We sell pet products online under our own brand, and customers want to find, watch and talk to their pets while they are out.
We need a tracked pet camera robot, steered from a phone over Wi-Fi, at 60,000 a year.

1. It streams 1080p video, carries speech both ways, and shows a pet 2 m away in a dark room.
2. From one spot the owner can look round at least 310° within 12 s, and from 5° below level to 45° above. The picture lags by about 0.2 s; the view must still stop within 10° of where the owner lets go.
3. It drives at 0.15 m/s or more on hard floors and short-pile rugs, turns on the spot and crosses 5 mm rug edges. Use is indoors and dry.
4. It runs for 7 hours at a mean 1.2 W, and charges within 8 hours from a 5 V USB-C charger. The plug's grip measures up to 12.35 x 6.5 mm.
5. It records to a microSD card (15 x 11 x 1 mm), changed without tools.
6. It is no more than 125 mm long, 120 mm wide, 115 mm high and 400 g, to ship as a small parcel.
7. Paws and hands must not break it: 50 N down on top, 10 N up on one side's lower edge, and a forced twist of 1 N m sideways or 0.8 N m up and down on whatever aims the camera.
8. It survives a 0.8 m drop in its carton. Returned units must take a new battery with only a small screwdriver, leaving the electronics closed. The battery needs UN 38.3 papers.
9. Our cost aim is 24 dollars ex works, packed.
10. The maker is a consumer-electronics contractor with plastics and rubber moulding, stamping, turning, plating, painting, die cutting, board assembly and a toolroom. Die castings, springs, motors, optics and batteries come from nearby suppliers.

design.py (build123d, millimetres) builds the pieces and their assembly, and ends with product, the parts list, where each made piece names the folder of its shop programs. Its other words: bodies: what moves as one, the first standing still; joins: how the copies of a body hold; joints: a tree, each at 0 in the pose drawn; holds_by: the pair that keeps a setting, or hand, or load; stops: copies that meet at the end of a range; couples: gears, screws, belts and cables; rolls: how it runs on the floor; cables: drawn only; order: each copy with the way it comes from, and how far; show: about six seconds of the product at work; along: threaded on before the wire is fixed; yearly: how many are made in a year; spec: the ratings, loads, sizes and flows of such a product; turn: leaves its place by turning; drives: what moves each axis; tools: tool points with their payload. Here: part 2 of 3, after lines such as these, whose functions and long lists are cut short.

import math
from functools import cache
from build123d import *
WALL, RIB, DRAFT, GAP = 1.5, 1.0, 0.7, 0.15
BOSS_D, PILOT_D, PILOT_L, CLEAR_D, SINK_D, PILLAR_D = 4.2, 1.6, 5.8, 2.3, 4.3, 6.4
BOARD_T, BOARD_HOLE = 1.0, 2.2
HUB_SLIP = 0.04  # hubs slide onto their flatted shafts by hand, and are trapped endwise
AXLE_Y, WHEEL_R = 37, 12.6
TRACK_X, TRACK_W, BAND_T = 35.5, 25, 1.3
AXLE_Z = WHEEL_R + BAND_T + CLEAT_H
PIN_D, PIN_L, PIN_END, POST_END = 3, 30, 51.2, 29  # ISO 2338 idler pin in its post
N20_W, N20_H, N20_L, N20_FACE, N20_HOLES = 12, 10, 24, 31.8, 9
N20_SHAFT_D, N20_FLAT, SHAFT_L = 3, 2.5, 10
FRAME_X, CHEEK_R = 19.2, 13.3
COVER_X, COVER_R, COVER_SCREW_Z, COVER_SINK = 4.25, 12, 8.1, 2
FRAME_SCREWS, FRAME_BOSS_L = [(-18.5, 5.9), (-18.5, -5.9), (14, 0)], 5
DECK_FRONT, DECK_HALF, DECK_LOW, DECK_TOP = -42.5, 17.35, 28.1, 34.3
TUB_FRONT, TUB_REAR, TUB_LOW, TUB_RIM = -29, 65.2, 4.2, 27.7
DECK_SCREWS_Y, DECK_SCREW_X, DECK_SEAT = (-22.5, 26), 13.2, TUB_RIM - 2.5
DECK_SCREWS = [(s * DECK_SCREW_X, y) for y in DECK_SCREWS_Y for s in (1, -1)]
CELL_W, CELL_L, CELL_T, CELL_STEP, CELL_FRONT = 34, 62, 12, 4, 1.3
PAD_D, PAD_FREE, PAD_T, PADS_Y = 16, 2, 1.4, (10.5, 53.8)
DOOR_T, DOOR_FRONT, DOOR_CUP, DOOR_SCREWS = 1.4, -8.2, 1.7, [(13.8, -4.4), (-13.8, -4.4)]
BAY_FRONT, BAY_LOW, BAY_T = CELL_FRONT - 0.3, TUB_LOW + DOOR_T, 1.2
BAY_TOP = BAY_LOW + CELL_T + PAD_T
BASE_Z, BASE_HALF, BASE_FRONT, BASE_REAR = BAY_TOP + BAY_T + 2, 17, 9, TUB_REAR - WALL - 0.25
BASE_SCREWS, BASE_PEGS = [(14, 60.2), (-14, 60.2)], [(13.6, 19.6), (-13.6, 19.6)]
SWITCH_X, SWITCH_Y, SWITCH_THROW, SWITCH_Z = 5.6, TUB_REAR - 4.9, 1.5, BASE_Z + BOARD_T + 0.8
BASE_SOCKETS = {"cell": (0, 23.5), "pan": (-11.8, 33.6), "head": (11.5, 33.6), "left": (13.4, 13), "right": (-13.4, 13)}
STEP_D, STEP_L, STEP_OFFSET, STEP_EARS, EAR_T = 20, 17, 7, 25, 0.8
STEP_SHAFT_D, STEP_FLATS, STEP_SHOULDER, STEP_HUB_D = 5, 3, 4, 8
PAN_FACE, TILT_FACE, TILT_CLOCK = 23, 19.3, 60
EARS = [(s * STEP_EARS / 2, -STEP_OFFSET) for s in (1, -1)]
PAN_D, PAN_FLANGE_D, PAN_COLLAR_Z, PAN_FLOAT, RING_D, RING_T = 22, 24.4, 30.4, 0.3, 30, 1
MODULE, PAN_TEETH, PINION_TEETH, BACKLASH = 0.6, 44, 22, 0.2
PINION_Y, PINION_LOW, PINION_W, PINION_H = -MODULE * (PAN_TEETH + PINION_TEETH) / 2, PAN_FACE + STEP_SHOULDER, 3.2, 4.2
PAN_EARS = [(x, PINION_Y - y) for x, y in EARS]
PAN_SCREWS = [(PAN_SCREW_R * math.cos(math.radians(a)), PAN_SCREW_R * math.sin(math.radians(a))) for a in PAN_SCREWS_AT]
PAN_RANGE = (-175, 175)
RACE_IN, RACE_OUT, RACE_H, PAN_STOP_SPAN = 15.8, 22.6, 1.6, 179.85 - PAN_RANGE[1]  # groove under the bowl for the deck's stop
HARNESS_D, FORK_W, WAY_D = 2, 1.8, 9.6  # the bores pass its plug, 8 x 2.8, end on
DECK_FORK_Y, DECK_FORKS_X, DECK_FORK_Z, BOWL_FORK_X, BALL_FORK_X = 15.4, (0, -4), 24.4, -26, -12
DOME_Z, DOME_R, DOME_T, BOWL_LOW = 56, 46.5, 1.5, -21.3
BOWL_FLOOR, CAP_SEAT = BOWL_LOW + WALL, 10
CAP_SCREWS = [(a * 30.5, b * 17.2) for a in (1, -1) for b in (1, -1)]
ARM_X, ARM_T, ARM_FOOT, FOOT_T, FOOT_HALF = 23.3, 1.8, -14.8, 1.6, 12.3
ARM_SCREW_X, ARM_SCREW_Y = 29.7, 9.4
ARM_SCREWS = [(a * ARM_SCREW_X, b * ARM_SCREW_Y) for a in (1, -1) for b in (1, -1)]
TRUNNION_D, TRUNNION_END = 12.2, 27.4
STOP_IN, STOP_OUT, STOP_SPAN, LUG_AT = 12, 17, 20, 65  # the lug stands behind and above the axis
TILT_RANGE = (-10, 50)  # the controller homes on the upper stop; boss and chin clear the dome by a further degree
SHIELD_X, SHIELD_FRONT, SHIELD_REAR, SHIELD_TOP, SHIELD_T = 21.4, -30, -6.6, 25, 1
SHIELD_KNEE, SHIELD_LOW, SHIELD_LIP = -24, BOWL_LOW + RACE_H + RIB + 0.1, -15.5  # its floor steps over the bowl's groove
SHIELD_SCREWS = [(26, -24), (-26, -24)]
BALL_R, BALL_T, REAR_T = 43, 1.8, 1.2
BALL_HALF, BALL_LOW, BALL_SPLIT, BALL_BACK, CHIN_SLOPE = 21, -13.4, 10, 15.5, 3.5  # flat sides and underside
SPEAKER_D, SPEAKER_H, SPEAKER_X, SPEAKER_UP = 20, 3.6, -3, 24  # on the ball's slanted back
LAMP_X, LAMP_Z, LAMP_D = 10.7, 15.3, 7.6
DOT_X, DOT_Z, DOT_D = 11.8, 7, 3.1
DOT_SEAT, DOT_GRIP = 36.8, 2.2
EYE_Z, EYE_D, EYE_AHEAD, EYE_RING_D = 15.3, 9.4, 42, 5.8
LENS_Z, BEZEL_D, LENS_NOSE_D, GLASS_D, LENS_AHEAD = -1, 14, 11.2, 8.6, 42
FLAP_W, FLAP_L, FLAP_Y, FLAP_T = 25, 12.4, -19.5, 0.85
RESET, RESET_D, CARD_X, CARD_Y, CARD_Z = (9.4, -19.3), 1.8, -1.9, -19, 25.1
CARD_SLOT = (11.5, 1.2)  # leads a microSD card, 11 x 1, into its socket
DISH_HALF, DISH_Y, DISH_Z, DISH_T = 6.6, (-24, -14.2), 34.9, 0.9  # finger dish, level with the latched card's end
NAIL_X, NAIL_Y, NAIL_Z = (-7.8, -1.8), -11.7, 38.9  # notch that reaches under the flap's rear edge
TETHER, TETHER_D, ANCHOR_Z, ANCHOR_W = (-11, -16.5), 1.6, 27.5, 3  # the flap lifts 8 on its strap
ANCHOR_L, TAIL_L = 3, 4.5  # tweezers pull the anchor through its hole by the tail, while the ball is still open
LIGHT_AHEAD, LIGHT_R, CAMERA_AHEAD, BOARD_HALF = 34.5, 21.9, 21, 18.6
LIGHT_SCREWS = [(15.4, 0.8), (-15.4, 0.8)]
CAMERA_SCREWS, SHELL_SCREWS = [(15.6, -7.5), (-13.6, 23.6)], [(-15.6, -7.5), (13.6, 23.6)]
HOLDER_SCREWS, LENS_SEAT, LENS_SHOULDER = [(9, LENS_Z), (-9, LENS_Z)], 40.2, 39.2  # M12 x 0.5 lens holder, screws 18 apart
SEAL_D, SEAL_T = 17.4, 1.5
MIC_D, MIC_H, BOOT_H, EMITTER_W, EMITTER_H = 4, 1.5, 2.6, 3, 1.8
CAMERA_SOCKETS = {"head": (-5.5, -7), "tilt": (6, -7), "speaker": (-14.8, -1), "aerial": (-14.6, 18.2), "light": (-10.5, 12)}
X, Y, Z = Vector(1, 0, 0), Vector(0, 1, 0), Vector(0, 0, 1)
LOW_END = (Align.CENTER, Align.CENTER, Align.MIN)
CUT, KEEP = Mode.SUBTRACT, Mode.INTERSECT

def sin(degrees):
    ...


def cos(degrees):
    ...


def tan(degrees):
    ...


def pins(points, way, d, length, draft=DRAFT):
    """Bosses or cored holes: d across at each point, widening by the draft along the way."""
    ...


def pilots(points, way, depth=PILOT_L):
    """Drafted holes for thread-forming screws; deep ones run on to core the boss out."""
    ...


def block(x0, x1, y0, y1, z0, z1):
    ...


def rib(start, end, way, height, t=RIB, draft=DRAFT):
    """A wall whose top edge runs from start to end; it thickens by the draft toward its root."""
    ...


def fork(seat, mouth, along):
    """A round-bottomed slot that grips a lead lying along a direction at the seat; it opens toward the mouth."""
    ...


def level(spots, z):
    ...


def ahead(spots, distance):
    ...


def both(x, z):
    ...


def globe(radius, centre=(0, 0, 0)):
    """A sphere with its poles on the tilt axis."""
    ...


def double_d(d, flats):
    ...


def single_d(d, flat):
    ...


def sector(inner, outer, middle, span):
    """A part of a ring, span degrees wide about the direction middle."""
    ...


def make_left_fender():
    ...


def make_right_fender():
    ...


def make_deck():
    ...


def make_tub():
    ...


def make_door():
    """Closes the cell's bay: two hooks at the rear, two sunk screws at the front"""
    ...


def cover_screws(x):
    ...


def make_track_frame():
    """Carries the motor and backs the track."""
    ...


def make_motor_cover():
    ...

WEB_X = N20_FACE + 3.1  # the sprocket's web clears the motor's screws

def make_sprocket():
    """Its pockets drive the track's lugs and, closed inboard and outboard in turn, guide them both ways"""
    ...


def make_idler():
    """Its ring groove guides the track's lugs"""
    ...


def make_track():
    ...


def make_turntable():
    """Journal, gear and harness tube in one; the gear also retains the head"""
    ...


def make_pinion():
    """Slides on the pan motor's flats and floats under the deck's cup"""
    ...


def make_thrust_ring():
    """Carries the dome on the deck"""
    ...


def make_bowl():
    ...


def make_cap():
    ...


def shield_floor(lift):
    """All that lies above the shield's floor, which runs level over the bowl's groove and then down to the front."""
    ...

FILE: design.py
def shield_side():
    """The cheeks' outline: it follows the dome in front, and passes round the yoke arms at the rear."""
    reach = math.sqrt((DOME_R - DOME_T - 0.6) ** 2 - (SHIELD_X + 2 * SHIELD_T) ** 2)
    front = [(-math.sqrt(reach**2 - z * z), z) for z in (SHIELD_TOP, 0, BOWL_FLOOR)]
    with BuildSketch(Plane.YZ) as side:
        with BuildLine():
            ThreePointArc(*front)
            Polyline(front[2], (SHIELD_REAR - 0.1, BOWL_FLOOR), (SHIELD_REAR, ARM_FOOT + FOOT_T), (SHIELD_REAR - 0.1, -12), (-12.8, -5), (-13.2, SHIELD_TOP), front[0])
        make_face()
    return side.sketch


@cache
def make_shield():
    """A black tray with two cheeks beside the ball and a lip under its drum"""
    ear_top, slope = ARM_FOOT + FOOT_T, tan(0.55)
    inner = SHIELD_X + (SHIELD_TOP - BOWL_FLOOR) * slope
    outer = inner + SHIELD_T + (SHIELD_TOP - ear_top) * slope
    with BuildPart() as shield:
        with BuildSketch(Plane.XZ):
            half = [(outer - 0.1, BOWL_FLOOR), (outer, ear_top), (inner + SHIELD_T, SHIELD_TOP), (inner, SHIELD_TOP), (SHIELD_X, BOWL_FLOOR)]
            Polygon(*half, align=None)
            mirror(about=Plane.YZ)
        extrude(amount=45)
        add(block(-SHIELD_X - 0.5, SHIELD_X + 0.5, 0, SHIELD_FRONT, BOWL_FLOOR, ear_top) - shield_floor(SHIELD_T))
        add(shield_floor(0), mode=KEEP)
        add(rib((-SHIELD_X - 0.5, SHIELD_REAR - 0.45, SHIELD_LIP), (SHIELD_X + 0.5, SHIELD_REAR - 0.45, SHIELD_LIP), -Z, SHIELD_LIP - SHIELD_LOW - 0.2, 1.2))
        # a foot takes the lip down to the bowl's floor inside the groove's ring
        with BuildSketch(Plane.XY.offset(BOWL_FLOOR + 0.1)):
            Circle(RACE_IN - 1.2 - GAP)
            with Locations((0, SHIELD_REAR - 0.45)):
                Rectangle(2 * RACE_IN, 1.2, mode=KEEP)
        extrude(amount=SHIELD_LOW - BOWL_FLOOR)
        extrude(shield_side(), amount=30, both=True, mode=KEEP)
        for x, y in SHIELD_SCREWS:
            with BuildSketch(Plane.XY.offset(ARM_FOOT)):
                with Locations(Pos(x, y) * Rot(0, 0, 180 * (x > 0))):
                    Circle(2.6)
                    Rectangle(abs(x) - outer + 0.5, 5.2, align=(Align.MIN, Align.CENTER))
                    Circle(CLEAR_D / 2, mode=CUT)
            extrude(amount=FOOT_T)
    return shield.part


def arm_blank(head_r):
    """Upright and foot of a yoke arm, with x outward along the tilt axis"""
    foot_end = ARM_SCREW_X + 2.6
    with BuildPart() as arm:
        with BuildSketch(Plane.YZ.offset(ARM_X)):
            Circle(head_r)
            Polygon((-FOOT_HALF, ARM_FOOT), (FOOT_HALF, ARM_FOOT), (FOOT_HALF, ARM_FOOT + 5), (head_r * 0.85, head_r * 0.4), (-head_r * 0.85, head_r * 0.4), (-FOOT_HALF, ARM_FOOT + 5), align=None)
        extrude(amount=ARM_T)
        add(block(ARM_X, foot_end, -FOOT_HALF, FOOT_HALF, ARM_FOOT, ARM_FOOT + FOOT_T))
        for s in (1, -1):
            with BuildSketch(Plane.XZ.offset(s * 5.5 - RIB / 2)):
                Polygon((ARM_X + 1, ARM_FOOT + 1), (foot_end - 1, ARM_FOOT + 1), (ARM_X + 1, ARM_FOOT + 8), align=None)
            extrude(amount=RIB)
        add(pins([(ARM_SCREW_X, s * ARM_SCREW_Y, ARM_FOOT) for s in (1, -1)], Z, CLEAR_D, FOOT_T, 0), mode=CUT)
    return arm.part


@cache
def make_keyed_arm():
    """Holds the tilt motor's shaft still"""
    with BuildPart() as arm:
        add(arm_blank(5.5))
        add(pins([(TILT_FACE + SHAFT_L, 0, 0)], -X, STEP_HUB_D, TILT_FACE + SHAFT_L - ARM_X - 1))
        extrude(Plane.YZ.offset(ARM_X) * double_d(STEP_SHAFT_D + HUB_SLIP, STEP_FLATS + HUB_SLIP), amount=8, mode=CUT)
        extrude(Plane.YZ.offset(ARM_X) * double_d(STEP_SHAFT_D + 0.64, STEP_FLATS + 0.64), amount=0.3, taper=45, mode=CUT)
    return arm.part


@cache
def make_bearing_arm():
    """Bears the ball's trunnion and carries both tilt stops on a fan"""
    thrust, middle = BALL_HALF + 0.25, 180 - LUG_AT + sum(TILT_RANGE) / 2
    swing = (TILT_RANGE[1] - TILT_RANGE[0]) / 2 + STOP_SPAN + 0.05
    with BuildPart() as arm:
        add(arm_blank(TRUNNION_D / 2 + 2.5))
        extrude(Plane.YZ.offset(ARM_X) * sector(TRUNNION_D / 2 + 1, STOP_OUT, middle, 2 * swing + STOP_SPAN), amount=ARM_T, dir=X)
        add(pins([(thrust, 0, 0)], X, TRUNNION_D + 3, TRUNNION_END - 0.4 - thrust, 0))
        add(pins([(thrust, 0, 0)], X, TRUNNION_D + 0.25, 8, -DRAFT), mode=CUT)
        add(pins([(thrust, 0, 0)], X, TRUNNION_D + 1, 0.4, -45), mode=CUT)
        for s in (1, -1):
            extrude(Plane.YZ.offset(thrust + 0.2) * sector(STOP_IN, STOP_OUT, middle + s * swing, STOP_SPAN), amount=ARM_X - thrust, dir=X)
    return arm.part


# ---------------------------------------------------------------- camera ball

TILT_MOTOR = Plane((TILT_FACE, 0, 0), x_dir=(0, -sin(TILT_CLOCK), cos(TILT_CLOCK)), z_dir=X).location
TILT_EARS = [(TILT_MOTOR * Pos(x, y)).position for x, y in EARS]
LAMP_LEAN = math.degrees(math.atan2(LAMP_X, LAMP_Z))
BACK_UP, BACK_OUT = Vector(0, cos(TILT_RANGE[1]), sin(TILT_RANGE[1])), Vector(0, sin(TILT_RANGE[1]), -cos(TILT_RANGE[1]))
SPEAKER = Plane(X * SPEAKER_X + BACK_UP * SPEAKER_UP + BACK_OUT * (BALL_BACK - REAR_T), x_dir=X, z_dir=-BACK_OUT)


def ball_front_body(inset, end):
    """The front of the ball, up to y = end; sides and underside lean in from the split."""
    wall, depth = min(inset, WALL), BALL_R + 1 - BALL_SPLIT
    with BuildPart() as body:
        for y, run in ((end, -BALL_SPLIT - end), (-BALL_R - 1, depth)):
            half, low = BALL_HALF - wall - run * tan(DRAFT), BALL_LOW + wall + run * tan(CHIN_SLOPE)
            with BuildSketch(Plane.XZ.offset(-y)):
                Polygon((-half, low), (half, low), (half, 50), (-half, 50), align=None)
        loft(ruled=True)
        add(globe(BALL_R - inset), mode=KEEP)
    return body.part


def ball_rear_body(inset, start):
    """The rear of the ball from y = start: cut away where it swings down to the bowl's floor, with a drum that runs close to the shield's lip."""
    skin, up = min(inset, REAR_T), TILT_RANGE[1]
    radius, low, back = BALL_R - skin, BALL_LOW + inset, BALL_BACK - skin
    rim = math.sqrt(radius**2 - BALL_SPLIT**2)
    heel = (back + (low + 0.4) * cos(up)) / sin(up)
    with BuildPart() as body:
        with BuildSketch(Plane.XY):
            with BuildLine():
                knee = BALL_SPLIT + 1.5
                arc = RadiusArc((math.sqrt(radius**2 - knee**2), knee), (0, radius), -radius)
                Polyline(arc @ 1, (0, start), (rim + (-BALL_SPLIT - start) * tan(1), start), arc @ 0)
            make_face()
        revolve(axis=Axis.Y)
        with BuildSketch(Plane.YZ) as side:
            Polygon((start - 1, low), (heel, low + 0.4), ((back + 45 * cos(up)) / sin(up), 45), (start - 1, 45), align=None)
            fillet(side.vertices().sort_by_distance((heel, low, 0))[0], 10.5 - inset)
            if not inset:
                add(sector(10, BALL_BACK - 0.02, -85, 90))
        extrude(amount=30, both=True, mode=KEEP)
        lean = 60 * tan(DRAFT) * bool(inset)
        with BuildSketch(Plane.XY):
            half = BALL_HALF - inset + 0.1 * bool(inset)
            Polygon((-half, start - 1), (half, start - 1), (half - lean, start + 59), (lean - half, start + 59), align=None)
        extrude(amount=50, both=True, mode=KEEP)
    return body.part


def flap_prism(grow):
    with BuildPart() as prism:
        with BuildSketch(Plane.XY.offset(25)):
            with Locations((0, FLAP_Y)):
                RectangleRounded(FLAP_W + 2 * grow, FLAP_L + 2 * grow, 3 + grow)
        extrude(amount=25)
    return prism.part


def dish():
    """The hollow round the card's end, and the nail notch behind it."""
    with BuildPart() as hollow:
        with BuildSketch(Plane.XY.offset(DISH_Z)):
            with Locations((CARD_X, sum(DISH_Y) / 2)):
                RectangleRounded(2 * DISH_HALF, DISH_Y[1] - DISH_Y[0], 0.6)
        extrude(amount=12, taper=-DRAFT)
        add(block(*NAIL_X, DISH_Y[1] - 1, NAIL_Y, NAIL_Z, DISH_Z + 12))
    return hollow.part


def card_slot():
    """Guides the card by its two edges; the middle is widened for the nail that pushes the card home"""
    with BuildPart() as slot:
        with BuildSketch(Plane.XY.offset(DISH_Z - DISH_T - 1)):
            with Locations((CARD_X, CARD_Y)):
                RectangleRounded(*CARD_SLOT, 0.2)
            with Locations((CARD_X, CARD_Y + 0.4)):
                RectangleRounded(6, 4.8, 1)
        extrude(amount=12)
    return slot.part


@cache
def make_ball_front():
    lamps, dots, within = both(LAMP_X, LAMP_Z), both(DOT_X, DOT_Z), ball_front_body(0.9, -BALL_SPLIT)
    board_bosses = CAMERA_SCREWS + SHELL_SCREWS
    with BuildPart() as fittings:  # bosses, sleeves and the lens seat behind the face
        add(pins(ahead(board_bosses, CAMERA_AHEAD), -Y, BOSS_D, 22, 1))
        add([rib((x, -CAMERA_AHEAD - 3, z), (math.copysign(BALL_HALF, x), -CAMERA_AHEAD - 3, z), -Y, 19, 0.9) for x, z in board_bosses])
        add(pins(ahead(LIGHT_SCREWS, LIGHT_AHEAD), -Y, BOSS_D, 8, 1.2))
        add(pins(ahead(lamps, LIGHT_AHEAD + 0.1), -Y, LAMP_D + 2, 8, 1.2))
        add(pins(ahead(dots, DOT_SEAT), -Y, DOT_D + 2, 6, 1.2))
        add(pins(ahead([(0, EYE_Z)], LIGHT_AHEAD + 1), -Y, EYE_D + 2.8, 8, 1.2))
        add(pins(ahead([(0, LENS_Z)], LENS_SEAT), -Y, SEAL_D + 0.6, 3, 0))
        with BuildSketch(Plane.XZ.offset(-DISH_Y[1] - RIB)):
            with Locations((CARD_X, DISH_Z - DISH_T)):
                Rectangle(2 * (DISH_HALF + RIB), 10, align=(Align.CENTER, Align.MIN))
        extrude(amount=15, taper=-DRAFT)
        add(block(NAIL_X[0] - RIB, NAIL_X[1] + 0.9, DISH_Y[1], NAIL_Y + 0.9, NAIL_Z - DISH_T, BALL_R))
        add(within, mode=KEEP)
    with BuildPart() as shell:
        add(ball_front_body(0, -BALL_SPLIT))
        add(ball_front_body(BALL_T, 1 - BALL_SPLIT), mode=CUT)
        add(fittings.part)
        for x, z in board_bosses:
            add(pilots(ahead([(x, z)], CAMERA_AHEAD), -Y, 12 if z < 0 else 8.5), mode=CUT)
        add(pilots(ahead(LIGHT_SCREWS, LIGHT_AHEAD), -Y, 4.5), mode=CUT)
        # openings: spotlights with a notch for each reflector's foot, two dots, the boss and the lens with its bezel
        add(pins(ahead(lamps, BALL_R), Y, LAMP_D - 0.2, BALL_R - LIGHT_AHEAD + 1, 1), mode=CUT)
        for s in (1, -1):
            add(Pos(s * LAMP_X, 0, LAMP_Z) * Rot(0, s * LAMP_LEAN, 0) * block(-1.3, 1.3, -LIGHT_AHEAD - 1, 1 - LIGHT_AHEAD, -LAMP_D / 2 - 1.4, 0), mode=CUT)
        add(pins(ahead(dots, DOT_SEAT), -Y, DOT_D - 0.05, DOT_GRIP, 0), mode=CUT)
        add(pins(ahead(dots, DOT_SEAT + DOT_GRIP), -Y, DOT_D - 0.05, 4, 1.5), mode=CUT)
        add(pins(ahead([(0, EYE_Z)], BALL_R), Y, EYE_D + 0.3, BALL_R - LIGHT_AHEAD, 1), mode=CUT)
        add(pins(ahead([(0, EYE_Z)], LIGHT_AHEAD + 1), Y, EYE_D + 2.2, 2, 0), mode=CUT)
        add(pins(ahead([(0, LENS_Z)], LENS_SEAT), -Y, LENS_NOSE_D + 0.4, 4, 0), mode=CUT)
        add(pins(ahead([(0, LENS_Z)], LENS_AHEAD - 0.4), -Y, LENS_NOSE_D + 0.4, 1.6, math.degrees(math.atan2((BEZEL_D - LENS_NOSE_D - 0.4) / 2, 0.8))), mode=CUT)
        # recess for the flap; finger dish, card slot, nail notch, reset hole and tether hole under it
        add(flap_prism(GAP) - globe(BALL_R - FLAP_T), mode=CUT)
        add(dish(), mode=CUT)
        add(card_slot(), mode=CUT)
        add(pins(level([RESET, TETHER], DISH_Z - DISH_T - 1), Z, RESET_D, 12, 0), mode=CUT)
    return shell.part


def grille():
    middles = [SPEAKER.origin + X * 2.8 * step - Y for step in range(-2, 3)]
    return [rib(m - BACK_UP * half, m + BACK_UP * half, Y, 5, 1.3) for m, half in zip(middles, (4, 6, 6.5, 6, 4))]


@cache
def make_ball_rear():
    within, board_back = ball_rear_body(0.8, -BALL_SPLIT), CAMERA_AHEAD - BOARD_T
    with BuildPart() as keys:  # ribs that locate the front shell
        with BuildSketch(Plane((0, -BALL_SPLIT - 2, 0), x_dir=Z, z_dir=Y)):
            with Locations((17, 1.65 - BALL_HALF), (31, BALL_HALF - 1.65)):
                Rectangle(RIB, 2.4)
            with Locations((BALL_LOW + 1.5, 0), (39.3, 1.5)):
                Rectangle(2.8, RIB)
        extrude(amount=50, taper=-DRAFT)
    with BuildPart() as shell:
        add(ball_rear_body(0, -BALL_SPLIT))
        add(ball_rear_body(WALL, -1 - BALL_SPLIT), mode=CUT)
        reach = within + block(-BALL_HALF + 1.6, BALL_HALF - 1.6, -CAMERA_AHEAD, -BALL_SPLIT, BALL_LOW + 1.7, 39.1)
        add([key & reach for key in keys.solids()])
        # pillars that clamp the camera board; the upper one is tied to the wall, the lower one fills its corner
        add([pillar & reach for pillar in pins(ahead(SHELL_SCREWS, board_back), Y, PILLAR_D - 0.2, 60)])
        upper = Vector(*ahead(SHELL_SCREWS, BALL_SPLIT)[1])
        add(rib(upper, upper + X * 7, Y, 50, 1.2) & within)
        corner = Vector(*ahead(SHELL_SCREWS, BALL_SPLIT)[0])
        add([rib(corner, corner + way * 7, Y, 50, PILLAR_D + 0.2) & within for way in (-X, -Z)])
        add(rib(corner - (X + Z) * 2, corner - (X + Z) * 7, Y, 50, 3) & within)
        add(pins(ahead(SHELL_SCREWS, board_back - WALL), Y, SINK_D - 0.1, 60), mode=CUT)
        add(pins(ahead(SHELL_SCREWS, board_back), Y, CLEAR_D, 2, 0), mode=CUT)
        # motor side: two rails that level the front ear, holes for shaft and screws
        add([block(TILT_FACE, BALL_HALF - 1, -BALL_SPLIT, 16, TILT_EARS[0].Z + s * 1.4, TILT_EARS[0].Z + s * 2) for s in (1, -1)])
        add(pins([(TILT_FACE - 1, 0, 0)], X, 6.4, 4, 0), mode=CUT)
        add(pins([ear - X for ear in TILT_EARS], X, CLEAR_D, 4, 0), mode=CUT)
        # other side: hollow trunnion, a fork for the harness, and the stop lug
        add(pins([(0.5 - BALL_HALF, 0, 0)], -X, TRUNNION_D + 0.05, TRUNNION_END - BALL_HALF + 0.5, -DRAFT))
        chamfer(shell.edges().group_by(Axis.X)[0], 0.3)
        add(pins([(3 - BALL_HALF, 0, 0)], -X, WAY_D, 12), mode=CUT)
        for y, grow in ((-2, 0), (28, 30 * tan(DRAFT))):
            with BuildSketch(Plane.XZ.offset(-y)):
                with Locations((BALL_FORK_X, 0)):
                    Rectangle(1.2 + 2 * grow, 6 + 2 * grow)
        add(loft(ruled=True, mode=Mode.PRIVATE) & within)
        add(fork((BALL_FORK_X, 1, 0), -Y, X), mode=CUT)
        extrude(Plane.YZ.offset(0.5 - BALL_HALF) * sector(STOP_IN, STOP_OUT, LUG_AT, STOP_SPAN), amount=2.4, dir=-X)
        # two ribs place the speaker over its grille
        for s in (1, -1):
            foot = SPEAKER.origin + X * s * (SPEAKER_D / 2 + 0.7) - Y * 3
            add(rib(foot - BACK_UP * 4, foot + BACK_UP * 4, Y, 3.6))
        add(grille(), mode=CUT)
    return shell.part


def make_motor_holder():
    """Sits behind the tilt motor's ears and takes its screws"""
    with BuildPart() as holder:
        with BuildSketch(Plane.XY.offset(-EAR_T)):
            with Locations((0, -STEP_OFFSET)):
                Circle(STEP_D / 2 + 1.7)
                Rectangle(30, 15, align=(Align.CENTER, Align.MAX), mode=CUT)
            with Locations(*EARS):
                Circle(BOSS_D / 2 - 0.2)
            with Locations((0, -STEP_OFFSET)):
                Circle(STEP_D / 2 + GAP, mode=CUT)
        extrude(amount=-2.2)
        add(pins(level(EARS, -EAR_T - 6), Z, BOSS_D, 6, 1.5))
        add(pins(level(EARS, 0), -Z, PILOT_D, 8, 0), mode=CUT)
    return holder.part


def on_ball(x, y, radius=BALL_R):
    """A plane that touches the ball above the point x, y."""
    point = Vector(x, y, math.sqrt(radius**2 - x * x - y * y))
    return Plane(point, x_dir=Y.cross(point), z_dir=point)


@cache
def make_flap():
    under = BALL_R - FLAP_T
    with BuildPart() as marks:
        with BuildSketch(on_ball(0.8, -21.7)):
            Ellipse(5, 2.2)
        with BuildSketch(on_ball(-2.5, -15.9)):
            Rectangle(9, 1.6)
        with BuildSketch(on_ball(RESET[0] - 0.7, CARD_Y + 1)):
            Circle(2.1)
            with Locations((-1.2, -4.2)):
                SlotOverall(6, 0.8, rotation=88)
            Circle(1.4, mode=CUT)
        extrude(amount=1.5, both=True)
    with BuildPart() as plugs:  # two ribs that grip the dish's sides, a stopper for the reset hole, and the strap with its anchor and tail
        for s in (1, -1):
            add(block(CARD_X + s * (DISH_HALF - 1), CARD_X + s * (DISH_HALF + 0.2), CARD_Y - 1, DISH_Y[1] - 0.8, DISH_Z + 0.3, 45))
        add(pins([(*RESET, DISH_Z - 1)], Z, RESET_D + 0.08, 6, 0))
        add(globe(under - 1.8), mode=CUT)
        add(pins([(*TETHER, ANCHOR_Z - 0.5)], Z, TETHER_D, 15, 0))
        with BuildSketch(Plane.YZ.offset(TETHER[0] - TETHER_D / 2 + 0.2)):
            with Locations((TETHER[1], ANCHOR_Z)):
                half = [(ANCHOR_W / 2, 0), (ANCHOR_W / 2, -0.7), (0.6, -ANCHOR_L), (0.6, -ANCHOR_L - TAIL_L)]
                Polygon(*[(s * w, z) for s in (-1, 1) for w, z in half[::-s]], align=None)
        extrude(amount=TETHER_D - 0.4, dir=X)
        add(globe(under + 0.3), mode=KEEP)
    with BuildPart() as flap:
        add(globe(BALL_R))
        add(globe(under), mode=CUT)
        add(flap_prism(0), mode=KEEP)
        add(marks.part - globe(BALL_R - 0.25), mode=CUT)
        add(plugs.part)
    return flap.part


def make_reflector():
    """Stands on the light board round an emitter; its rim is slanted to lie in the ball's face."""
    off = math.hypot(LAMP_X, LAMP_Z)
    depth = math.sqrt(BALL_R**2 - off**2)
    with BuildPart() as cup:
        with BuildSketch(Plane.XZ):
            Polygon((2.45, 0), (LAMP_D / 2 - 0.1, 0), (LAMP_D / 2 - 0.19, 7), (2.7, 7), (2.6, 2.4), (2.47, 0.8), align=None)
        revolve(axis=Axis.Z)
        split(bisect_by=Plane((0, 0, depth - LIGHT_AHEAD - 0.25), z_dir=(0, off, depth)), keep=Keep.BOTTOM)
        add(block(-1.2, 1.2, -LAMP_D / 2 - 1, -3, 0, 1))  # foot
    return cup.part


def make_window():
    """A domed light pipe."""
    length, skirt = 3.3, LIGHT_AHEAD - DOT_SEAT
    with BuildPart() as pipe:
        with BuildSketch(Plane.XZ):
            with BuildLine():
                stem = Polyline((0, length + 0.7), (0, -1.1), (1.25, -1.1), (1.3, skirt), (2.25, skirt), (2.3, 0), (DOT_D / 2, 0), (DOT_D / 2, length))
                TangentArc(stem @ 0, stem @ 1, tangent=(1, 0))
            make_face()
        revolve(axis=Axis.Z)
    return pipe.part


def make_boss():
    """The round boss caps the microphone."""
    top = EYE_AHEAD - LIGHT_AHEAD
    with BuildPart() as boss:
        with BuildSketch(Plane.XZ) as section:
            Polygon((0, top), (EYE_D / 2 - 0.08, top), (EYE_D / 2, 1), (EYE_D / 2 + 0.9, 1), (EYE_D / 2 + 0.9, 0), (3.5, 0), (3.42, top - 1.3), (0, top - 1.3), align=None)
            fillet(section.vertices().group_by(Axis.Y)[-1].sort_by(Axis.X)[-1], 1.4)
            with Locations((EYE_RING_D / 2, top)):
                Circle(0.3, mode=CUT)
        revolve(axis=Axis.Z)
        with BuildSketch():
            for k in range(3):
                SlotArc(Edge.make_circle(EYE_RING_D / 2, start_angle=120 * k - 10, end_angle=120 * k + 70), 0.56)
        extrude(amount=top, mode=CUT)
    return boss.part


def make_mic_boot():
    """Soft sleeve between the microphone and the boss"""
    with BuildPart() as boot:
        with BuildSketch(Plane.XZ):
            Polygon((MIC_D / 2 - 0.12, 0), (3.55, 0), (3.5, BOOT_H), (1.5, BOOT_H), (1.5, MIC_H), (MIC_D / 2 - 0.12, MIC_H), align=None)
        revolve(axis=Axis.Z)
    return boot.part


def make_lens_ring():
    """Foam light seal, squeezed by the lens's shoulder"""
    with BuildPart() as ring:
        with BuildSketch():
            Circle(SEAL_D / 2)
            Circle(LENS_NOSE_D / 2, mode=CUT)
        extrude(amount=SEAL_T)
    return ring.part


def make_cell_pad():
    """Foam pad under the bay's roof, squeezed by the cell, which it leaves room to swell"""
    with BuildPart() as pad:
        Cylinder(PAD_D / 2, PAD_FREE, align=LOW_END)
    return pad.part


def make_switch_cap():
    """Slides in the tub's rear wall"""
    with BuildPart() as cap:
        with BuildSketch():
            with Locations((0, -0.9)):
                Rectangle(8, 5)
        extrude(amount=-1)
        with BuildSketch():
            Rectangle(4, 3.1)
        extrude(amount=2.8)
        chamfer(cap.edges().group_by(Axis.Z)[-1], 0.4)
        with BuildSketch(Plane.XY.offset(-1)):
            Rectangle(1.35, 1.05)
        extrude(amount=2.2, mode=CUT)
    return cap.part


# ---------------------------------------------------------------- circuit boards


def make_base_board():
    waist, clear = DECK_SCREW_X - PILLAR_D / 2 - 0.5, PILLAR_D / 2 + 0.5
    front, rear = DECK_SCREWS_Y[1] - clear, DECK_SCREWS_Y[1] + clear
    right = [(waist - 1.5, DECK_FORK_Y + 1.6), (waist - 1.5, BASE_FRONT), (BASE_HALF, BASE_FRONT), (BASE_HALF, front), (waist, front), (waist, rear), (BASE_HALF, rear), (BASE_HALF, BASE_REAR)]
    notch = [(SWITCH_X + s * 5.2, BASE_REAR - depth) for s in (1, -1) for depth in (0, 1.3)[::s]]
    with BuildPart() as board:
        with BuildSketch() as outline:
            Polygon(*right, *notch, *[(-x, y) for x, y in right[::-1]], align=None)
            fillet(outline.vertices(), 0.52)
            with Locations(*BASE_SCREWS, *BASE_PEGS):
                Circle(BOARD_HOLE / 2, mode=CUT)
        extrude(amount=BOARD_T)
    return board.part


def make_camera_board():
    with BuildPart() as board:
        with BuildSketch() as outline:
            low, shoulder, step, top = -10.6, 27.5, 32.2, 33.8  # a tab carries the card socket
            Polygon((BOARD_HALF, low), (BOARD_HALF, shoulder), (12.9, step), (8.4, step), (6.7, top), (-9.7, top), (-10.8, shoulder + 1), (-BOARD_HALF, shoulder), (-BOARD_HALF, low), align=None)
            fillet(outline.vertices(), 1)
            with Locations(*CAMERA_SCREWS, *SHELL_SCREWS, *HOLDER_SCREWS):
                Circle(BOARD_HOLE / 2, mode=CUT)
        extrude(amount=BOARD_T)
    return board.part


def make_light_board():
    with BuildPart() as board:
        with BuildSketch() as outline:
            Circle(LIGHT_R)
            with Locations((0, -2.2)):
                Rectangle(2 * BOARD_HALF, 30, align=(Align.CENTER, Align.MIN), mode=KEEP)
            with Locations((0, LENS_Z)):
                Circle(7.6, mode=CUT)
            fillet(outline.vertices().filter_by_position(Axis.Y, -3, 15), 1)
            with Locations(*LIGHT_SCREWS):
                Circle(BOARD_HOLE / 2, mode=CUT)
        extrude(amount=BOARD_T)
    return board.part


# ---------------------------------------------------------------- bought parts


def make_screw(d, length, head_d, head_h, tip):
    with BuildPart() as screw:
        with BuildSketch(Plane.XZ):
            Polygon((0, -length), (d / 2 - tip / 2, -length), (d / 2, tip - length), (d / 2, 0), (head_d / 2, 0), (head_d / 2, 0.58 * head_h), (0.34 * head_d, head_h), (0, head_h), align=None)
        revolve(axis=Axis.Z)
        with BuildSketch(Plane.XY.offset(head_h)):
            for turn in (0, 90):
                Rectangle(d, d / 4, rotation=turn)
        extrude(amount=-0.6 * head_h, mode=CUT)
    return screw.part


def make_tapping_screw(length):
    return make_screw(2, length, 3.8, 1.66, 1.6)


def make_idler_pin():
    with BuildPart() as pin:
        Cylinder(PIN_D / 2, PIN_L, align=LOW_END)
        chamfer(pin.edges().filter_by(GeomType.CIRCLE), 0.3)
    return pin.part


def make_drive_motor():
    with BuildPart() as motor:
        with BuildSketch():
            RectangleRounded(N20_W, N20_H, 0.6)
        extrude(amount=-9)
        extrude(Plane.XY.offset(-9) * double_d(N20_W, N20_H), amount=9 - N20_L)
        Cylinder(2, 0.7, align=LOW_END)
        add(pins([(0, 0, -N20_L)], -Z, 4.6, 1, 0))
        add([block(s * 4, s * 4.3, -0.7, 0.7, -N20_L - 1.4, -N20_L) for s in (1, -1)])
        add(pins([(0, 0, -4)], Z, N20_SHAFT_D + 0.06, 5, 0), mode=CUT)
        add(pins(level(both(N20_HOLES / 2, 0), 0), -Z, 1.6, 2.6, 0), mode=CUT)
    return motor.part


def make_drive_shaft():
    with BuildPart() as shaft:
        add(pins([(0, 0, -3.9)], Z, N20_SHAFT_D, 3.9 + WEB_X - N20_FACE, 0))
        extrude(single_d(N20_SHAFT_D, N20_FLAT), amount=SHAFT_L)
    return shaft.part


def make_stepper():
    with BuildPart() as motor:
        with BuildSketch():
            with Locations((0, -STEP_OFFSET)):
                Circle(STEP_D / 2)
        extrude(amount=-STEP_L)
        with BuildSketch():
            with Locations((0, -STEP_OFFSET)):
                SlotCenterToCenter(STEP_EARS, 5)
            with Locations(*EARS):
                Circle(CLEAR_D / 2, mode=CUT)
        extrude(amount=-EAR_T)
        add(block(-4.5, 4.5, -STEP_OFFSET, -STEP_OFFSET - STEP_D / 2 - 2.2, -3, 2 - STEP_L))
        Cylinder(2.95, 1.2, align=LOW_END)
        add(pins([(0, 0, -3)], Z, STEP_SHAFT_D + 0.06, 5, 0), mode=CUT)
    return motor.part


def make_stepper_shaft():
    with BuildPart() as shaft:
        add(pins([(0, 0, -2.9)], Z, STEP_SHAFT_D, 2.9 + STEP_SHOULDER, 0))
        extrude(double_d(STEP_SHAFT_D, STEP_FLATS), amount=SHAFT_L)
    return shaft.part


def make_cell():
    with BuildPart() as cell:
        add(block(-CELL_W / 2, CELL_W / 2, 0, CELL_L - CELL_STEP, 0, CELL_T))
        fillet(cell.edges().filter_by(Axis.Y), 1.5)
        add(block(1 - CELL_W / 2, CELL_W / 2 - 1, 1, CELL_L, CELL_T / 3, CELL_T))
    return cell.part


def make_speaker():
    with BuildPart() as speaker:
        with BuildSketch(Plane.XZ):
            Polygon((0, 0.7), (SPEAKER_D / 2 - 1.8, 0.4), (SPEAKER_D / 2 - 1.8, 0), (SPEAKER_D / 2, 0), (SPEAKER_D / 2, 2), (5.5, 2.4), (5.5, SPEAKER_H), (0, SPEAKER_H), align=None)
        revolve(axis=Axis.Z)
    return speaker.part


def make_lens_holder():
    with BuildPart() as holder:
        with BuildSketch():
            RectangleRounded(14.6, 14.6, 1)
        extrude(amount=4)
        with BuildSketch():
            SlotCenterToCenter(2 * HOLDER_SCREWS[0][0], BOSS_D)
        extrude(amount=5)
        Cylinder(7.2, 11, align=LOW_END)
        Cylinder(6, 11, align=LOW_END, mode=CUT)
        Box(12, 12, 3, align=LOW_END, mode=CUT)
        add(pins([(x, 0, 0) for x, _ in HOLDER_SCREWS], Z, PILOT_D, 5, 0), mode=CUT)
    return holder.part


def make_lens_barrel():
    shoulder, front = LENS_SHOULDER - CAMERA_AHEAD, LENS_AHEAD - CAMERA_AHEAD
    with BuildPart() as barrel:
        with BuildSketch(Plane.XZ):
            Polygon((3, 5), (6, 5), (6, shoulder - 3), (7, shoulder - 3), (7, shoulder), (LENS_NOSE_D / 2, shoulder), (LENS_NOSE_D / 2, front), (LENS_NOSE_D / 2 - 0.5, front),
                    (GLASS_D / 2, front - 0.6), (GLASS_D / 2, front - 1.2), (GLASS_D / 2 + 0.4, front - 1.2), (GLASS_D / 2 + 0.4, front - 2), (3, front - 2), align=None)
        revolve(axis=Axis.Z)
    return barrel.part


def make_lens_glass():
    front = LENS_AHEAD - CAMERA_AHEAD
    with BuildPart() as glass:
        with BuildSketch(Plane.XZ):
            with BuildLine():
                edge = Polyline((0, front + 0.3), (0, front - 2), (GLASS_D / 2 + 0.4, front - 2), (GLASS_D / 2 + 0.4, front - 1.2), (GLASS_D / 2, front - 1.2), (GLASS_D / 2, front - 0.6))
                TangentArc(edge @ 0, edge @ 1, tangent=(1, 0))
            make_face()
        revolve(axis=Axis.Z)
    return glass.part


def make_microphone():
    with BuildPart() as mic:
        Cylinder(MIC_D / 2, MIC_H, align=LOW_END)
    return mic.part


def make_emitter():
    with BuildPart() as led:
        Box(EMITTER_W, EMITTER_W, EMITTER_H, align=LOW_END)
        chamfer(led.edges().group_by(Axis.Z)[-1], 0.2)
    return led.part


def make_antenna():
    with BuildPart() as foil:
        Box(22, 9, 0.3, align=LOW_END)
    return foil.part


def make_switch():
    with BuildPart() as body:
        Box(6.7, 2.7, 1.5, align=LOW_END)
        add(block(-1.5, 1.5, 0, 2, 0.25, 1.35), mode=CUT)
    return body.part


def make_switch_knob():
    with BuildPart() as knob:
        add(block(-0.7, 0.7, 0.05, 3.85, 0.25, 1.35))
    return knob.part


def facing(point, way):
    """Puts a piece's +z along the way; a screw's head then looks that way."""
    return Plane(point, z_dir=way).location


def in_face(x, z, distance):
    return HEAD * Plane.XZ.offset(distance).location * Pos(x, z)


HEAD = Pos(0, 0, DOME_Z)
PODS = [Pos(0, 0, AXLE_Z) * Rot(0, turn, 0) for turn in (0, 180)]
N20 = Plane((N20_FACE, -AXLE_Y, 0), x_dir=Y, z_dir=X).location
PAN_MOTOR = Pos(0, PINION_Y, PAN_FACE) * Rot(0, 0, 180)
KNOB_X = SWITCH_X + SWITCH_THROW / 2  # switched on
AERIAL = Vector(1.4 - BALL_HALF + 18 * tan(DRAFT), 6, 25)

if __name__ == "__main__":
    frame, cover, sprocket, idler, track, pin, pad = make_track_frame(), make_motor_cover(), make_sprocket(), make_idler(), make_track(), make_idler_pin(), make_cell_pad()
    motor, shaft, stepper, stepper_shaft = make_drive_motor(), make_drive_shaft(), make_stepper(), make_stepper_shaft()
    reflector, window, emitter = make_reflector(), make_window(), make_emitter()
    short, screw, long, motor_screw = make_tapping_screw(5), make_tapping_screw(6), make_tapping_screw(8), make_screw(1.6, 3, 3.2, 1.3, 0.2)
    assembly = Compound(children=[
        make_tub(),  # Tub-1
        make_deck(),  # Deck-1
        make_left_fender(),  # Left fender-1
        make_right_fender(),  # Right fender-1
        *[pod * frame for pod in PODS],  # Track frame
        *[pod * cover for pod in PODS],  # Motor cover

        *[pod * N20 * motor for pod in PODS],  # Drive motor
        *[pod * N20 * shaft for pod in PODS],  # Drive shaft
        *[pod * Pos(0, -AXLE_Y, 0) * sprocket for pod in PODS],  # Sprocket
        *[pod * Pos(0, AXLE_Y, 0) * idler for pod in PODS],  # Idler
        *[pod * facing((PIN_END, AXLE_Y, 0), -X) * pin for pod in PODS],  # Idler pin
        *[pod * track for pod in PODS],  # Track
        Pos(0, CELL_FRONT, BAY_LOW) * make_cell(),  # Cell-1
        *[facing((0, y, BAY_TOP), -Z) * pad for y in PADS_Y],  # Cell pad
        make_door(),  # Cell door-1
        Pos(0, 0, BASE_Z) * make_base_board(),  # Base board-1
        Pos(SWITCH_X, SWITCH_Y, BASE_Z + BOARD_T) * make_switch(),  # Switch-1
        Pos(KNOB_X, SWITCH_Y, BASE_Z + BOARD_T) * make_switch_knob(),  # Switch knob-1
        Plane((KNOB_X, TUB_REAR - WALL - 0.3, SWITCH_Z), x_dir=X, z_dir=Y).location * make_switch_cap(),  # Switch cap-1
        PAN_MOTOR * stepper,  # Pan stepper-1
        PAN_MOTOR * stepper_shaft,  # Pan stepper shaft-1
        Pos(0, PINION_Y, PINION_LOW) * make_pinion(),  # Pinion-1
        make_turntable(),  # Turntable-1
        Pos(0, 0, DOME_Z + BOWL_LOW - RING_T) * make_thrust_ring(),  # Thrust ring-1
        HEAD * make_bowl(),  # Bowl-1
        HEAD * make_cap(),  # Cap-1
        HEAD * make_shield(),  # Light shield-1
        HEAD * make_keyed_arm(),  # Keyed arm-1
        HEAD * Rot(0, 0, 180) * make_bearing_arm(),  # Bearing arm-1
        HEAD * make_ball_front(),  # Ball front-1
        HEAD * make_ball_rear(),  # Ball rear-1
        HEAD * TILT_MOTOR * stepper,  # Stepper-1
        HEAD * Plane.YZ.offset(TILT_FACE).location * stepper_shaft,  # Stepper shaft-1
        HEAD * TILT_MOTOR * make_motor_holder(),  # Motor holder-1
        HEAD * Plane(AERIAL, x_dir=(sin(DRAFT), cos(DRAFT), 0), z_dir=(cos(DRAFT), -sin(DRAFT), 0)).location * make_antenna(),  # Antenna-1
        HEAD * SPEAKER.location * make_speaker(),  # Speaker-1
        HEAD * make_flap(),  # Flap-1
        in_face(0, 0, CAMERA_AHEAD - BOARD_T) * make_camera_board(),  # Camera board-1
        in_face(0, LENS_Z, CAMERA_AHEAD) * make_lens_holder(),  # Lens holder-1
        in_face(0, LENS_Z, CAMERA_AHEAD) * make_lens_barrel(),  # Lens barrel-1
        in_face(0, LENS_Z, CAMERA_AHEAD) * make_lens_glass(),  # Lens glass-1
        in_face(0, LENS_Z, LENS_SEAT - SEAL_T) * make_lens_ring(),  # Lens ring-1
        in_face(0, 0, LIGHT_AHEAD - BOARD_T) * make_light_board(),  # Light board-1
        *[in_face(s * LAMP_X, LAMP_Z, LIGHT_AHEAD) * emitter for s in (1, -1)],  # Emitter
        *[in_face(s * LAMP_X, LAMP_Z, LIGHT_AHEAD) * Rot(0, 0, -s * LAMP_LEAN) * reflector for s in (1, -1)],  # Reflector
        in_face(DOT_X, DOT_Z, DOT_SEAT) * window,  # Sensor window-1
        in_face(-DOT_X, DOT_Z, DOT_SEAT) * window,  # Status window-1
        in_face(0, EYE_Z, LIGHT_AHEAD) * make_boss(),  # Boss-1
        in_face(0, EYE_Z, LIGHT_AHEAD) * make_microphone(),  # Microphone-1
        in_face(0, EYE_Z, LIGHT_AHEAD) * make_mic_boot(),  # Microphone boot-1
        *[pod * N20 * Pos(x, y, 1.3) * motor_screw for pod in PODS for x, y in both(N20_HOLES / 2, 0)],  # Motor screw
        *[pod * facing(p, -X) * screw for pod in PODS for p in cover_screws(COVER_X + COVER_SINK)],  # Cover screw
        *[pod * facing((FRAME_X + FRAME_BOSS_L + WALL, y, z), X) * screw for pod in PODS for y, z in FRAME_SCREWS],  # Frame screw
        *[facing(p, -Z) * long for p in level(BASE_SCREWS, BASE_Z - BAY_T)],  # Base board screw
        *[facing(p, -Z) * screw for p in level(PAN_EARS, PAN_FACE - EAR_T)],  # Pan motor screw
        *[facing(p, -Z) * screw for p in level(DOOR_SCREWS, TUB_LOW + DOOR_CUP)],  # Door screw
        *[facing(p, -Z) * long for p in level(DECK_SCREWS, DECK_SEAT)],  # Deck screw
        *[HEAD * Pos(x, y, BOWL_FLOOR) * screw for x, y in PAN_SCREWS],  # Turntable screw
        *[HEAD * Pos(x, y, ARM_FOOT + FOOT_T) * screw for x, y in ARM_SCREWS],  # Arm screw
        *[HEAD * Pos(x, y, ARM_FOOT + FOOT_T) * screw for x, y in SHIELD_SCREWS],  # Shield screw
        *[HEAD * facing(p, -Z) * screw for p in level(CAP_SCREWS, CAP_SEAT - WALL)],  # Cap screw
        *[HEAD * facing(ear + X * (BALL_HALF - TILT_FACE), X) * long for ear in TILT_EARS],  # Tilt motor screw
        *[HEAD * facing(p, Y) * short for p in ahead(LIGHT_SCREWS, LIGHT_AHEAD - BOARD_T) + ahead(HOLDER_SCREWS, CAMERA_AHEAD - BOARD_T)],  # Small screw
        *[HEAD * facing(p, Y) * screw for p in ahead(CAMERA_SCREWS, CAMERA_AHEAD - BOARD_T)],  # Camera board screw
        *[HEAD * facing(p, Y) * long for p in ahead(SHELL_SCREWS, CAMERA_AHEAD - BOARD_T - WALL)],  # Shell screw
    ])


def moulded(folder, finish, material="ABS"):
    return {"folder": folder, "material": material, "finish": finish}


def bought(name, finish, grams, **more):
    return {"bought": name, "finish": finish, "grams": grams, **more}


def copies(name, *numbers):
    return [f"{name}-{n}" for n in numbers or (1,)]


def put(names, way, travel):
    return {"put": names, "from": list(way), "travel": travel}


def cable(d, cores, *stops):
    """A sleeved lead through stops (body, x, y, z), each passed in the direction from the one before to the one after."""
    points = [Vector(*stop[1:]) for stop in stops]
    ways = [(points[min(k + 1, len(points) - 1)] - points[max(k - 1, 0)]).normalized() for k in range(len(points))]
    return {"d": d, "cores": cores, "finish": "black rubber", "through": [[stop[0], list(p), list(w)] for stop, p, w in zip(stops, points, ways)]}


def on(body, *points, up=0):
    return [(body, x, y, z + up) for x, y, z in points]


def base_plug(name, way):
    """The last stretch into a side-entry socket on the base board, whose mouth looks the way along y."""
    x, y = BASE_SOCKETS[name]
    return on("chassis", *[(x, y + way * run, BASE_Z + BOARD_T + 1.5) for run in (4, 0)])


def camera_plug(name):
    """The last stretch into an upright socket on the camera board's back."""
    x, z = CAMERA_SOCKETS[name]
    return on("ball", *[(x, BOARD_T - CAMERA_AHEAD + h, z) for h in (5, 1)], up=DOME_Z)


def drive_lead(s, socket):
    way = [(6.7, 4 - AXLE_Y, 17.2), (7.2, -28.3, 17.9), (7.9, -23.5, 18), (9.4, -19.4, 17.8), (12.6, -14.5, 17.6), (14.6, -8, 18.6), (14.6, -2.5, 21.2), (14.4, 3, BASE_Z + 0.4)]
    return cable(1.4, 2, *on("chassis", *[(s * x, y, z) for x, y, z in way]), *base_plug(socket, -1))


def pod_steps(n, out):
    return [{"put": [f"Track frame-{n}"]}, put([f"Drive motor-{n}", f"Drive shaft-{n}"], -out, 30), put(copies("Motor screw", 2 * n - 1, 2 * n), out, 15),
            put([f"Motor cover-{n}"], -out, 20), put(copies("Cover screw", 2 * n - 1, 2 * n), -out, 15)]


def side_steps(n, out, side):
    """The pod comes down beside the tub, which lays its lead in the slot, and slides onto its bosses."""
    return [put([f"Idler pin-{n}"], out, 15), {"group": f"{side} pod", "steps": pod_steps(n, out)},
            {"put": [f"@{side} pod"], "path": [list(out * (FRAME_BOSS_L + 0.4)), [0, 0, 35]]},
            put(copies("Frame screw", 3 * n - 2, 3 * n - 1, 3 * n), out, 20), put([f"Sprocket-{n}"], out, 25), put([f"Idler-{n}"], out, 30),
            {"put": [f"Track-{n}"], "in_place": "wound"}]  # the closed band is stretched over both wheels from outside


def wheel(name, y, s):
    return {"name": name, "type": "hinge", "on": "chassis", "moves": name, "at": [s * TRACK_X, y, AXLE_Z], "axis": [1, 0, 0]}


def tapping(length):
    return {"bought": f"TAPPING 2x{length}", "finish": "blackened steel"}


BLACK, WHITE, NATURAL = "#1d1d20 plastic", "#f2f2f4 plastic", "#e6e2d6 plastic"
DRIVE_MOTOR = "N20 gear motor 3.7 V, 150:1, 165 rpm, 1.32 A stalled"
STEPPER = "geared stepper motor 20BYJ46 5 V, 85:1 gearbox, 60 ohm"
PAN_STEPPER = "geared stepper motor 20BYJ46 5 V, 43:1 gearbox, 60 ohm"
LENS = "M12 camera lens 3.6 mm, 2 MP, with 650 nm IR-cut filter"
SWITCH = "slide switch MSK-12C02 with 2.5 mm knob, 12 V 50 mA"
SIDES = ((1, 1, "left"), (2, -1, "right"))
PAN_SHAFT, TILT_SHAFT = "Pan stepper shaft-1", "Stepper shaft-1"
LENS_THREAD = {"d": 12, "pitch": 0.5}

product = {
    "name": "Tracked pet camera robot",
    "yearly": 60000,
    "pieces": {
        "Tub": moulded("tub", WHITE),
        "Cell door": moulded("door", WHITE),
        "Deck": moulded("deck", WHITE),
        "Left fender": moulded("left_fender", WHITE),
        "Right fender": moulded("right_fender", WHITE),
        "Track frame": moulded("track_frame", WHITE),
        "Motor cover": moulded("motor_cover", WHITE),
        "Sprocket": moulded("sprocket", BLACK, "acetal (POM)"),
        "Idler": moulded("idler", BLACK, "acetal (POM)"),
        "Track": moulded("track", "#2b2a2d rubber", "rubber NR"),
        "Switch cap": moulded("switch_cap", "grey plastic"),
        "Turntable": moulded("turntable", NATURAL, "acetal (POM)"),
        "Pinion": moulded("pinion", NATURAL, "PA6"),
        "Thrust ring": moulded("thrust_ring", NATURAL, "acetal (POM)"),
        "Bowl": moulded("bowl", WHITE),
        "Cap": moulded("cap", BLACK),
        "Light shield": moulded("shield", BLACK),
        "Keyed arm": moulded("keyed_arm", BLACK, "acetal (POM)"),
        "Bearing arm": moulded("bearing_arm", BLACK, "acetal (POM)"),
        "Ball front": moulded("ball_front", BLACK),
        "Ball rear": moulded("ball_rear", BLACK),
        "Motor holder": moulded("motor_holder", WHITE),
        "Flap": moulded("flap", "#242427 rubber", "TPE"),
        "Reflector": moulded("reflector", "chrome"),
        "Sensor window": moulded("window", "white plastic", "PC"),
        "Status window": moulded("window", "#e8202a plastic", "PC"),
        "Boss": moulded("boss", "#101012 plastic", "PC"),
        "Microphone boot": moulded("mic_boot", "black rubber", "silicone"),
        "Lens ring": {"folder": "lens_ring", "material": "foam", "finish": "black foam"},
        "Cell pad": {"folder": "cell_pad", "material": "foam", "finish": "black foam"},
        "Base board": {"folder": "base_board", "material": "FR4", "finish": "green plastic"},
        "Camera board": {"folder": "camera_board", "material": "FR4", "finish": "green plastic"},
        "Light board": {"folder": "light_board", "material": "FR4", "finish": "white plastic"},
        "Drive motor": bought(DRIVE_MOTOR, "steel", 9, threads=[{"male": False, "d": 1.6, "pitch": 0.35, "from": [x, 0, 0], "to": [x, 0, -2.6]} for x, _ in both(N20_HOLES / 2, 0)]),
        "Drive shaft": bought(DRIVE_MOTOR, "steel", 0.7),
        "Stepper": bought(STEPPER, "zinc steel", 18),
        "Stepper shaft": bought(STEPPER, "brass", 1.5),
        "Pan stepper": bought(PAN_STEPPER, "zinc steel", 18),
        "Pan stepper shaft": bought(PAN_STEPPER, "brass", 1.5),
        "Cell": bought("Li-polymer cell pack 123460, 3.7 V 3000 mAh, with 4 A protection board, thermistor and lead", "aluminium", 52),
        "Speaker": bought("speaker 20 mm, 8 ohm 1 W, with adhesive ring", "black steel", 2.5),
        "Switch": bought(SWITCH, "steel", 0.1),
        "Switch knob": bought(SWITCH, BLACK, 0.02),
        "Lens holder": bought("M12 lens holder, holes 18 apart", BLACK, 1, material="PC", threads=[{"male": False, **LENS_THREAD, "from": [0, 0, 11], "to": [0, 0, 3]}]),
        # the barrel is focused and then locked with a drop of varnish, which is not listed
        "Lens barrel": bought(LENS, "#141416 plastic", 3, threads=[{"male": True, **LENS_THREAD, "from": [0, 0, 5], "to": [0, 0, 15]}]),
        "Lens glass": bought(LENS, "#6f6fe6 plastic", 0.3, material="glass"),
        "Emitter": bought("white LED 3030, 3 V 60 mA", "#f6f23c plastic", 0.03),
        "Microphone": bought("electret microphone 4 x 1.5, 2 V 0.5 mA", "aluminium", 0.1),
        "Antenna": bought("Wi-Fi foil antenna 2.4 GHz, self-adhesive, with U.FL lead", BLACK, 0.3),
        "Idler pin": {"bought": f"ISO2338 {PIN_D}x{PIN_L}"},
        "Motor screw": {"bought": "ISO7045 M1.6x3"},  # with a locking patch, which the name leaves out
        "Small screw": tapping(5),
        **{f"{name} screw": tapping(6) for name in ("Cover", "Frame", "Door", "Pan motor", "Turntable", "Arm", "Shield", "Cap", "Camera board")},
        **{f"{name} screw": tapping(8) for name in ("Deck", "Base board", "Tilt motor", "Shell")},
    },
    "bodies": {
        "chassis": ["Tub-1"],
        **{f"{side} drive": [f"Sprocket-{n}", f"Drive shaft-{n}"] for n, _, side in SIDES},
        **{f"{side} idler": [f"Idler-{n}"] for n, _, side in SIDES},
        "switch": ["Switch knob-1", "Switch cap-1"],
        "pan rotor": ["Pinion-1", PAN_SHAFT],
        "head": ["Bowl-1", "Cap-1", "Turntable-1", "Light shield-1", "Keyed arm-1", "Bearing arm-1", TILT_SHAFT, *copies("Shield screw", 1, 2),
                 *copies("Turntable screw", 1, 2, 3), *copies("Arm screw", 1, 2, 3, 4), *copies("Cap screw", 1, 2, 3, 4)],
        "ball": ["Ball front-1", "Ball rear-1", "Stepper-1", "Motor holder-1", "Antenna-1", "Speaker-1", "Flap-1", "Camera board-1", "Light board-1", "Lens holder-1", "Lens barrel-1",
                 "Lens glass-1", "Lens ring-1", "Sensor window-1", "Status window-1", "Boss-1", "Microphone-1", "Microphone boot-1", *copies("Small screw", 1, 2, 3, 4),
                 *[c for name in ("Emitter", "Reflector", "Tilt motor screw", "Camera board screw", "Shell screw") for c in copies(name, 1, 2)]],
    },
    "joins": [
        *[[f"Idler pin-{n}", "Tub-1", "press"] for n in (1, 2)],
        *[[f"Cell pad-{n}", "Tub-1", "glue"] for n in (1, 2)],
        *[[f"Emitter-{n}", "Light board-1", "solder"] for n in (1, 2)],
        *[[f"{name} window-1", "Ball front-1", "press"] for name in ("Sensor", "Status")],
        ["Switch cap-1", "Switch knob-1", "press"],
        ["Flap-1", "Ball front-1", "press"],
        ["Microphone boot-1", "Microphone-1", "press"],
        ["Switch-1", "Base board-1", "solder"],
        ["Microphone-1", "Light board-1", "solder"],
        # like the cell pads, these three come self-adhesive
        ["Speaker-1", "Ball rear-1", "glue"],
        ["Antenna-1", "Ball rear-1", "glue"],
        ["Lens ring-1", "Ball front-1", "glue"],
    ],
    "joints": [
        *[wheel(f"{side} drive", -AXLE_Y, s) for _, s, side in SIDES],
        *[wheel(f"{side} idler", AXLE_Y, s) for _, s, side in SIDES],
        {"name": "pan", "type": "hinge", "on": "chassis", "moves": "head", "at": [0, 0, DECK_TOP], "axis": [0, 0, 1], "range": list(PAN_RANGE)},
        {"name": "pan rotor", "type": "hinge", "on": "chassis", "moves": "pan rotor", "at": [0, PINION_Y, PINION_LOW], "axis": [0, 0, 1]},
        {"name": "tilt", "type": "hinge", "on": "head", "moves": "ball", "at": [0, 0, DOME_Z], "axis": [-1, 0, 0], "range": list(TILT_RANGE)},
        {"name": "power", "type": "slide", "on": "chassis", "moves": "switch", "at": [KNOB_X, SWITCH_Y, SWITCH_Z], "axis": [1, 0, 0], "range": [-SWITCH_THROW, 0],
         "holds_by": ["Switch knob-1", "Switch-1"]},
    ],
    "stops": [
        *[{"joint": "pan", "at": end, "between": ["Bowl-1", "Deck-1"]} for end in PAN_RANGE],
        *[{"joint": "tilt", "at": end, "between": ["Ball rear-1", "Bearing arm-1"]} for end in TILT_RANGE],
        *[{"joint": "power", "at": end, "between": ["Switch knob-1", "Switch-1"]} for end in (-SWITCH_THROW, 0)],
    ],
    "couples": [
        *[{"follows": f"{side} idler", "drive": f"{side} drive", "between": [f"Idler-{n}", f"Sprocket-{n}"], "belt": f"Track-{n}"} for n, _, side in SIDES],
        {"follows": "pan rotor", "drive": "pan", "ratio": -PAN_TEETH / PINION_TEETH, "between": ["Pinion-1", "Turntable-1"]},
    ],
    "drives": [
        *[{"joint": f"{side} drive", "by": [f"Drive motor-{n}", f"Drive shaft-{n}"], "rated": 0.025, "peak": 0.06, "speed": 990} for n, _, side in SIDES],
        {"joint": "pan", "by": ["Pan stepper-1", PAN_SHAFT], "rated": 0.02, "peak": 0.025, "speed": 35},
        {"joint": "tilt", "by": ["Stepper-1", TILT_SHAFT], "rated": 0.02, "peak": 0.025, "speed": 25},
    ],
    "tools": [{"on": "Lens glass-1", "at": [0, -LENS_AHEAD, DOME_Z + LENS_Z], "payload_kg": 0}],
    "rolls": {"along": [0, -1, 0], "wheels": [[f"{side} drive", f"Sprocket-{n}"] for n, _, side in SIDES]},
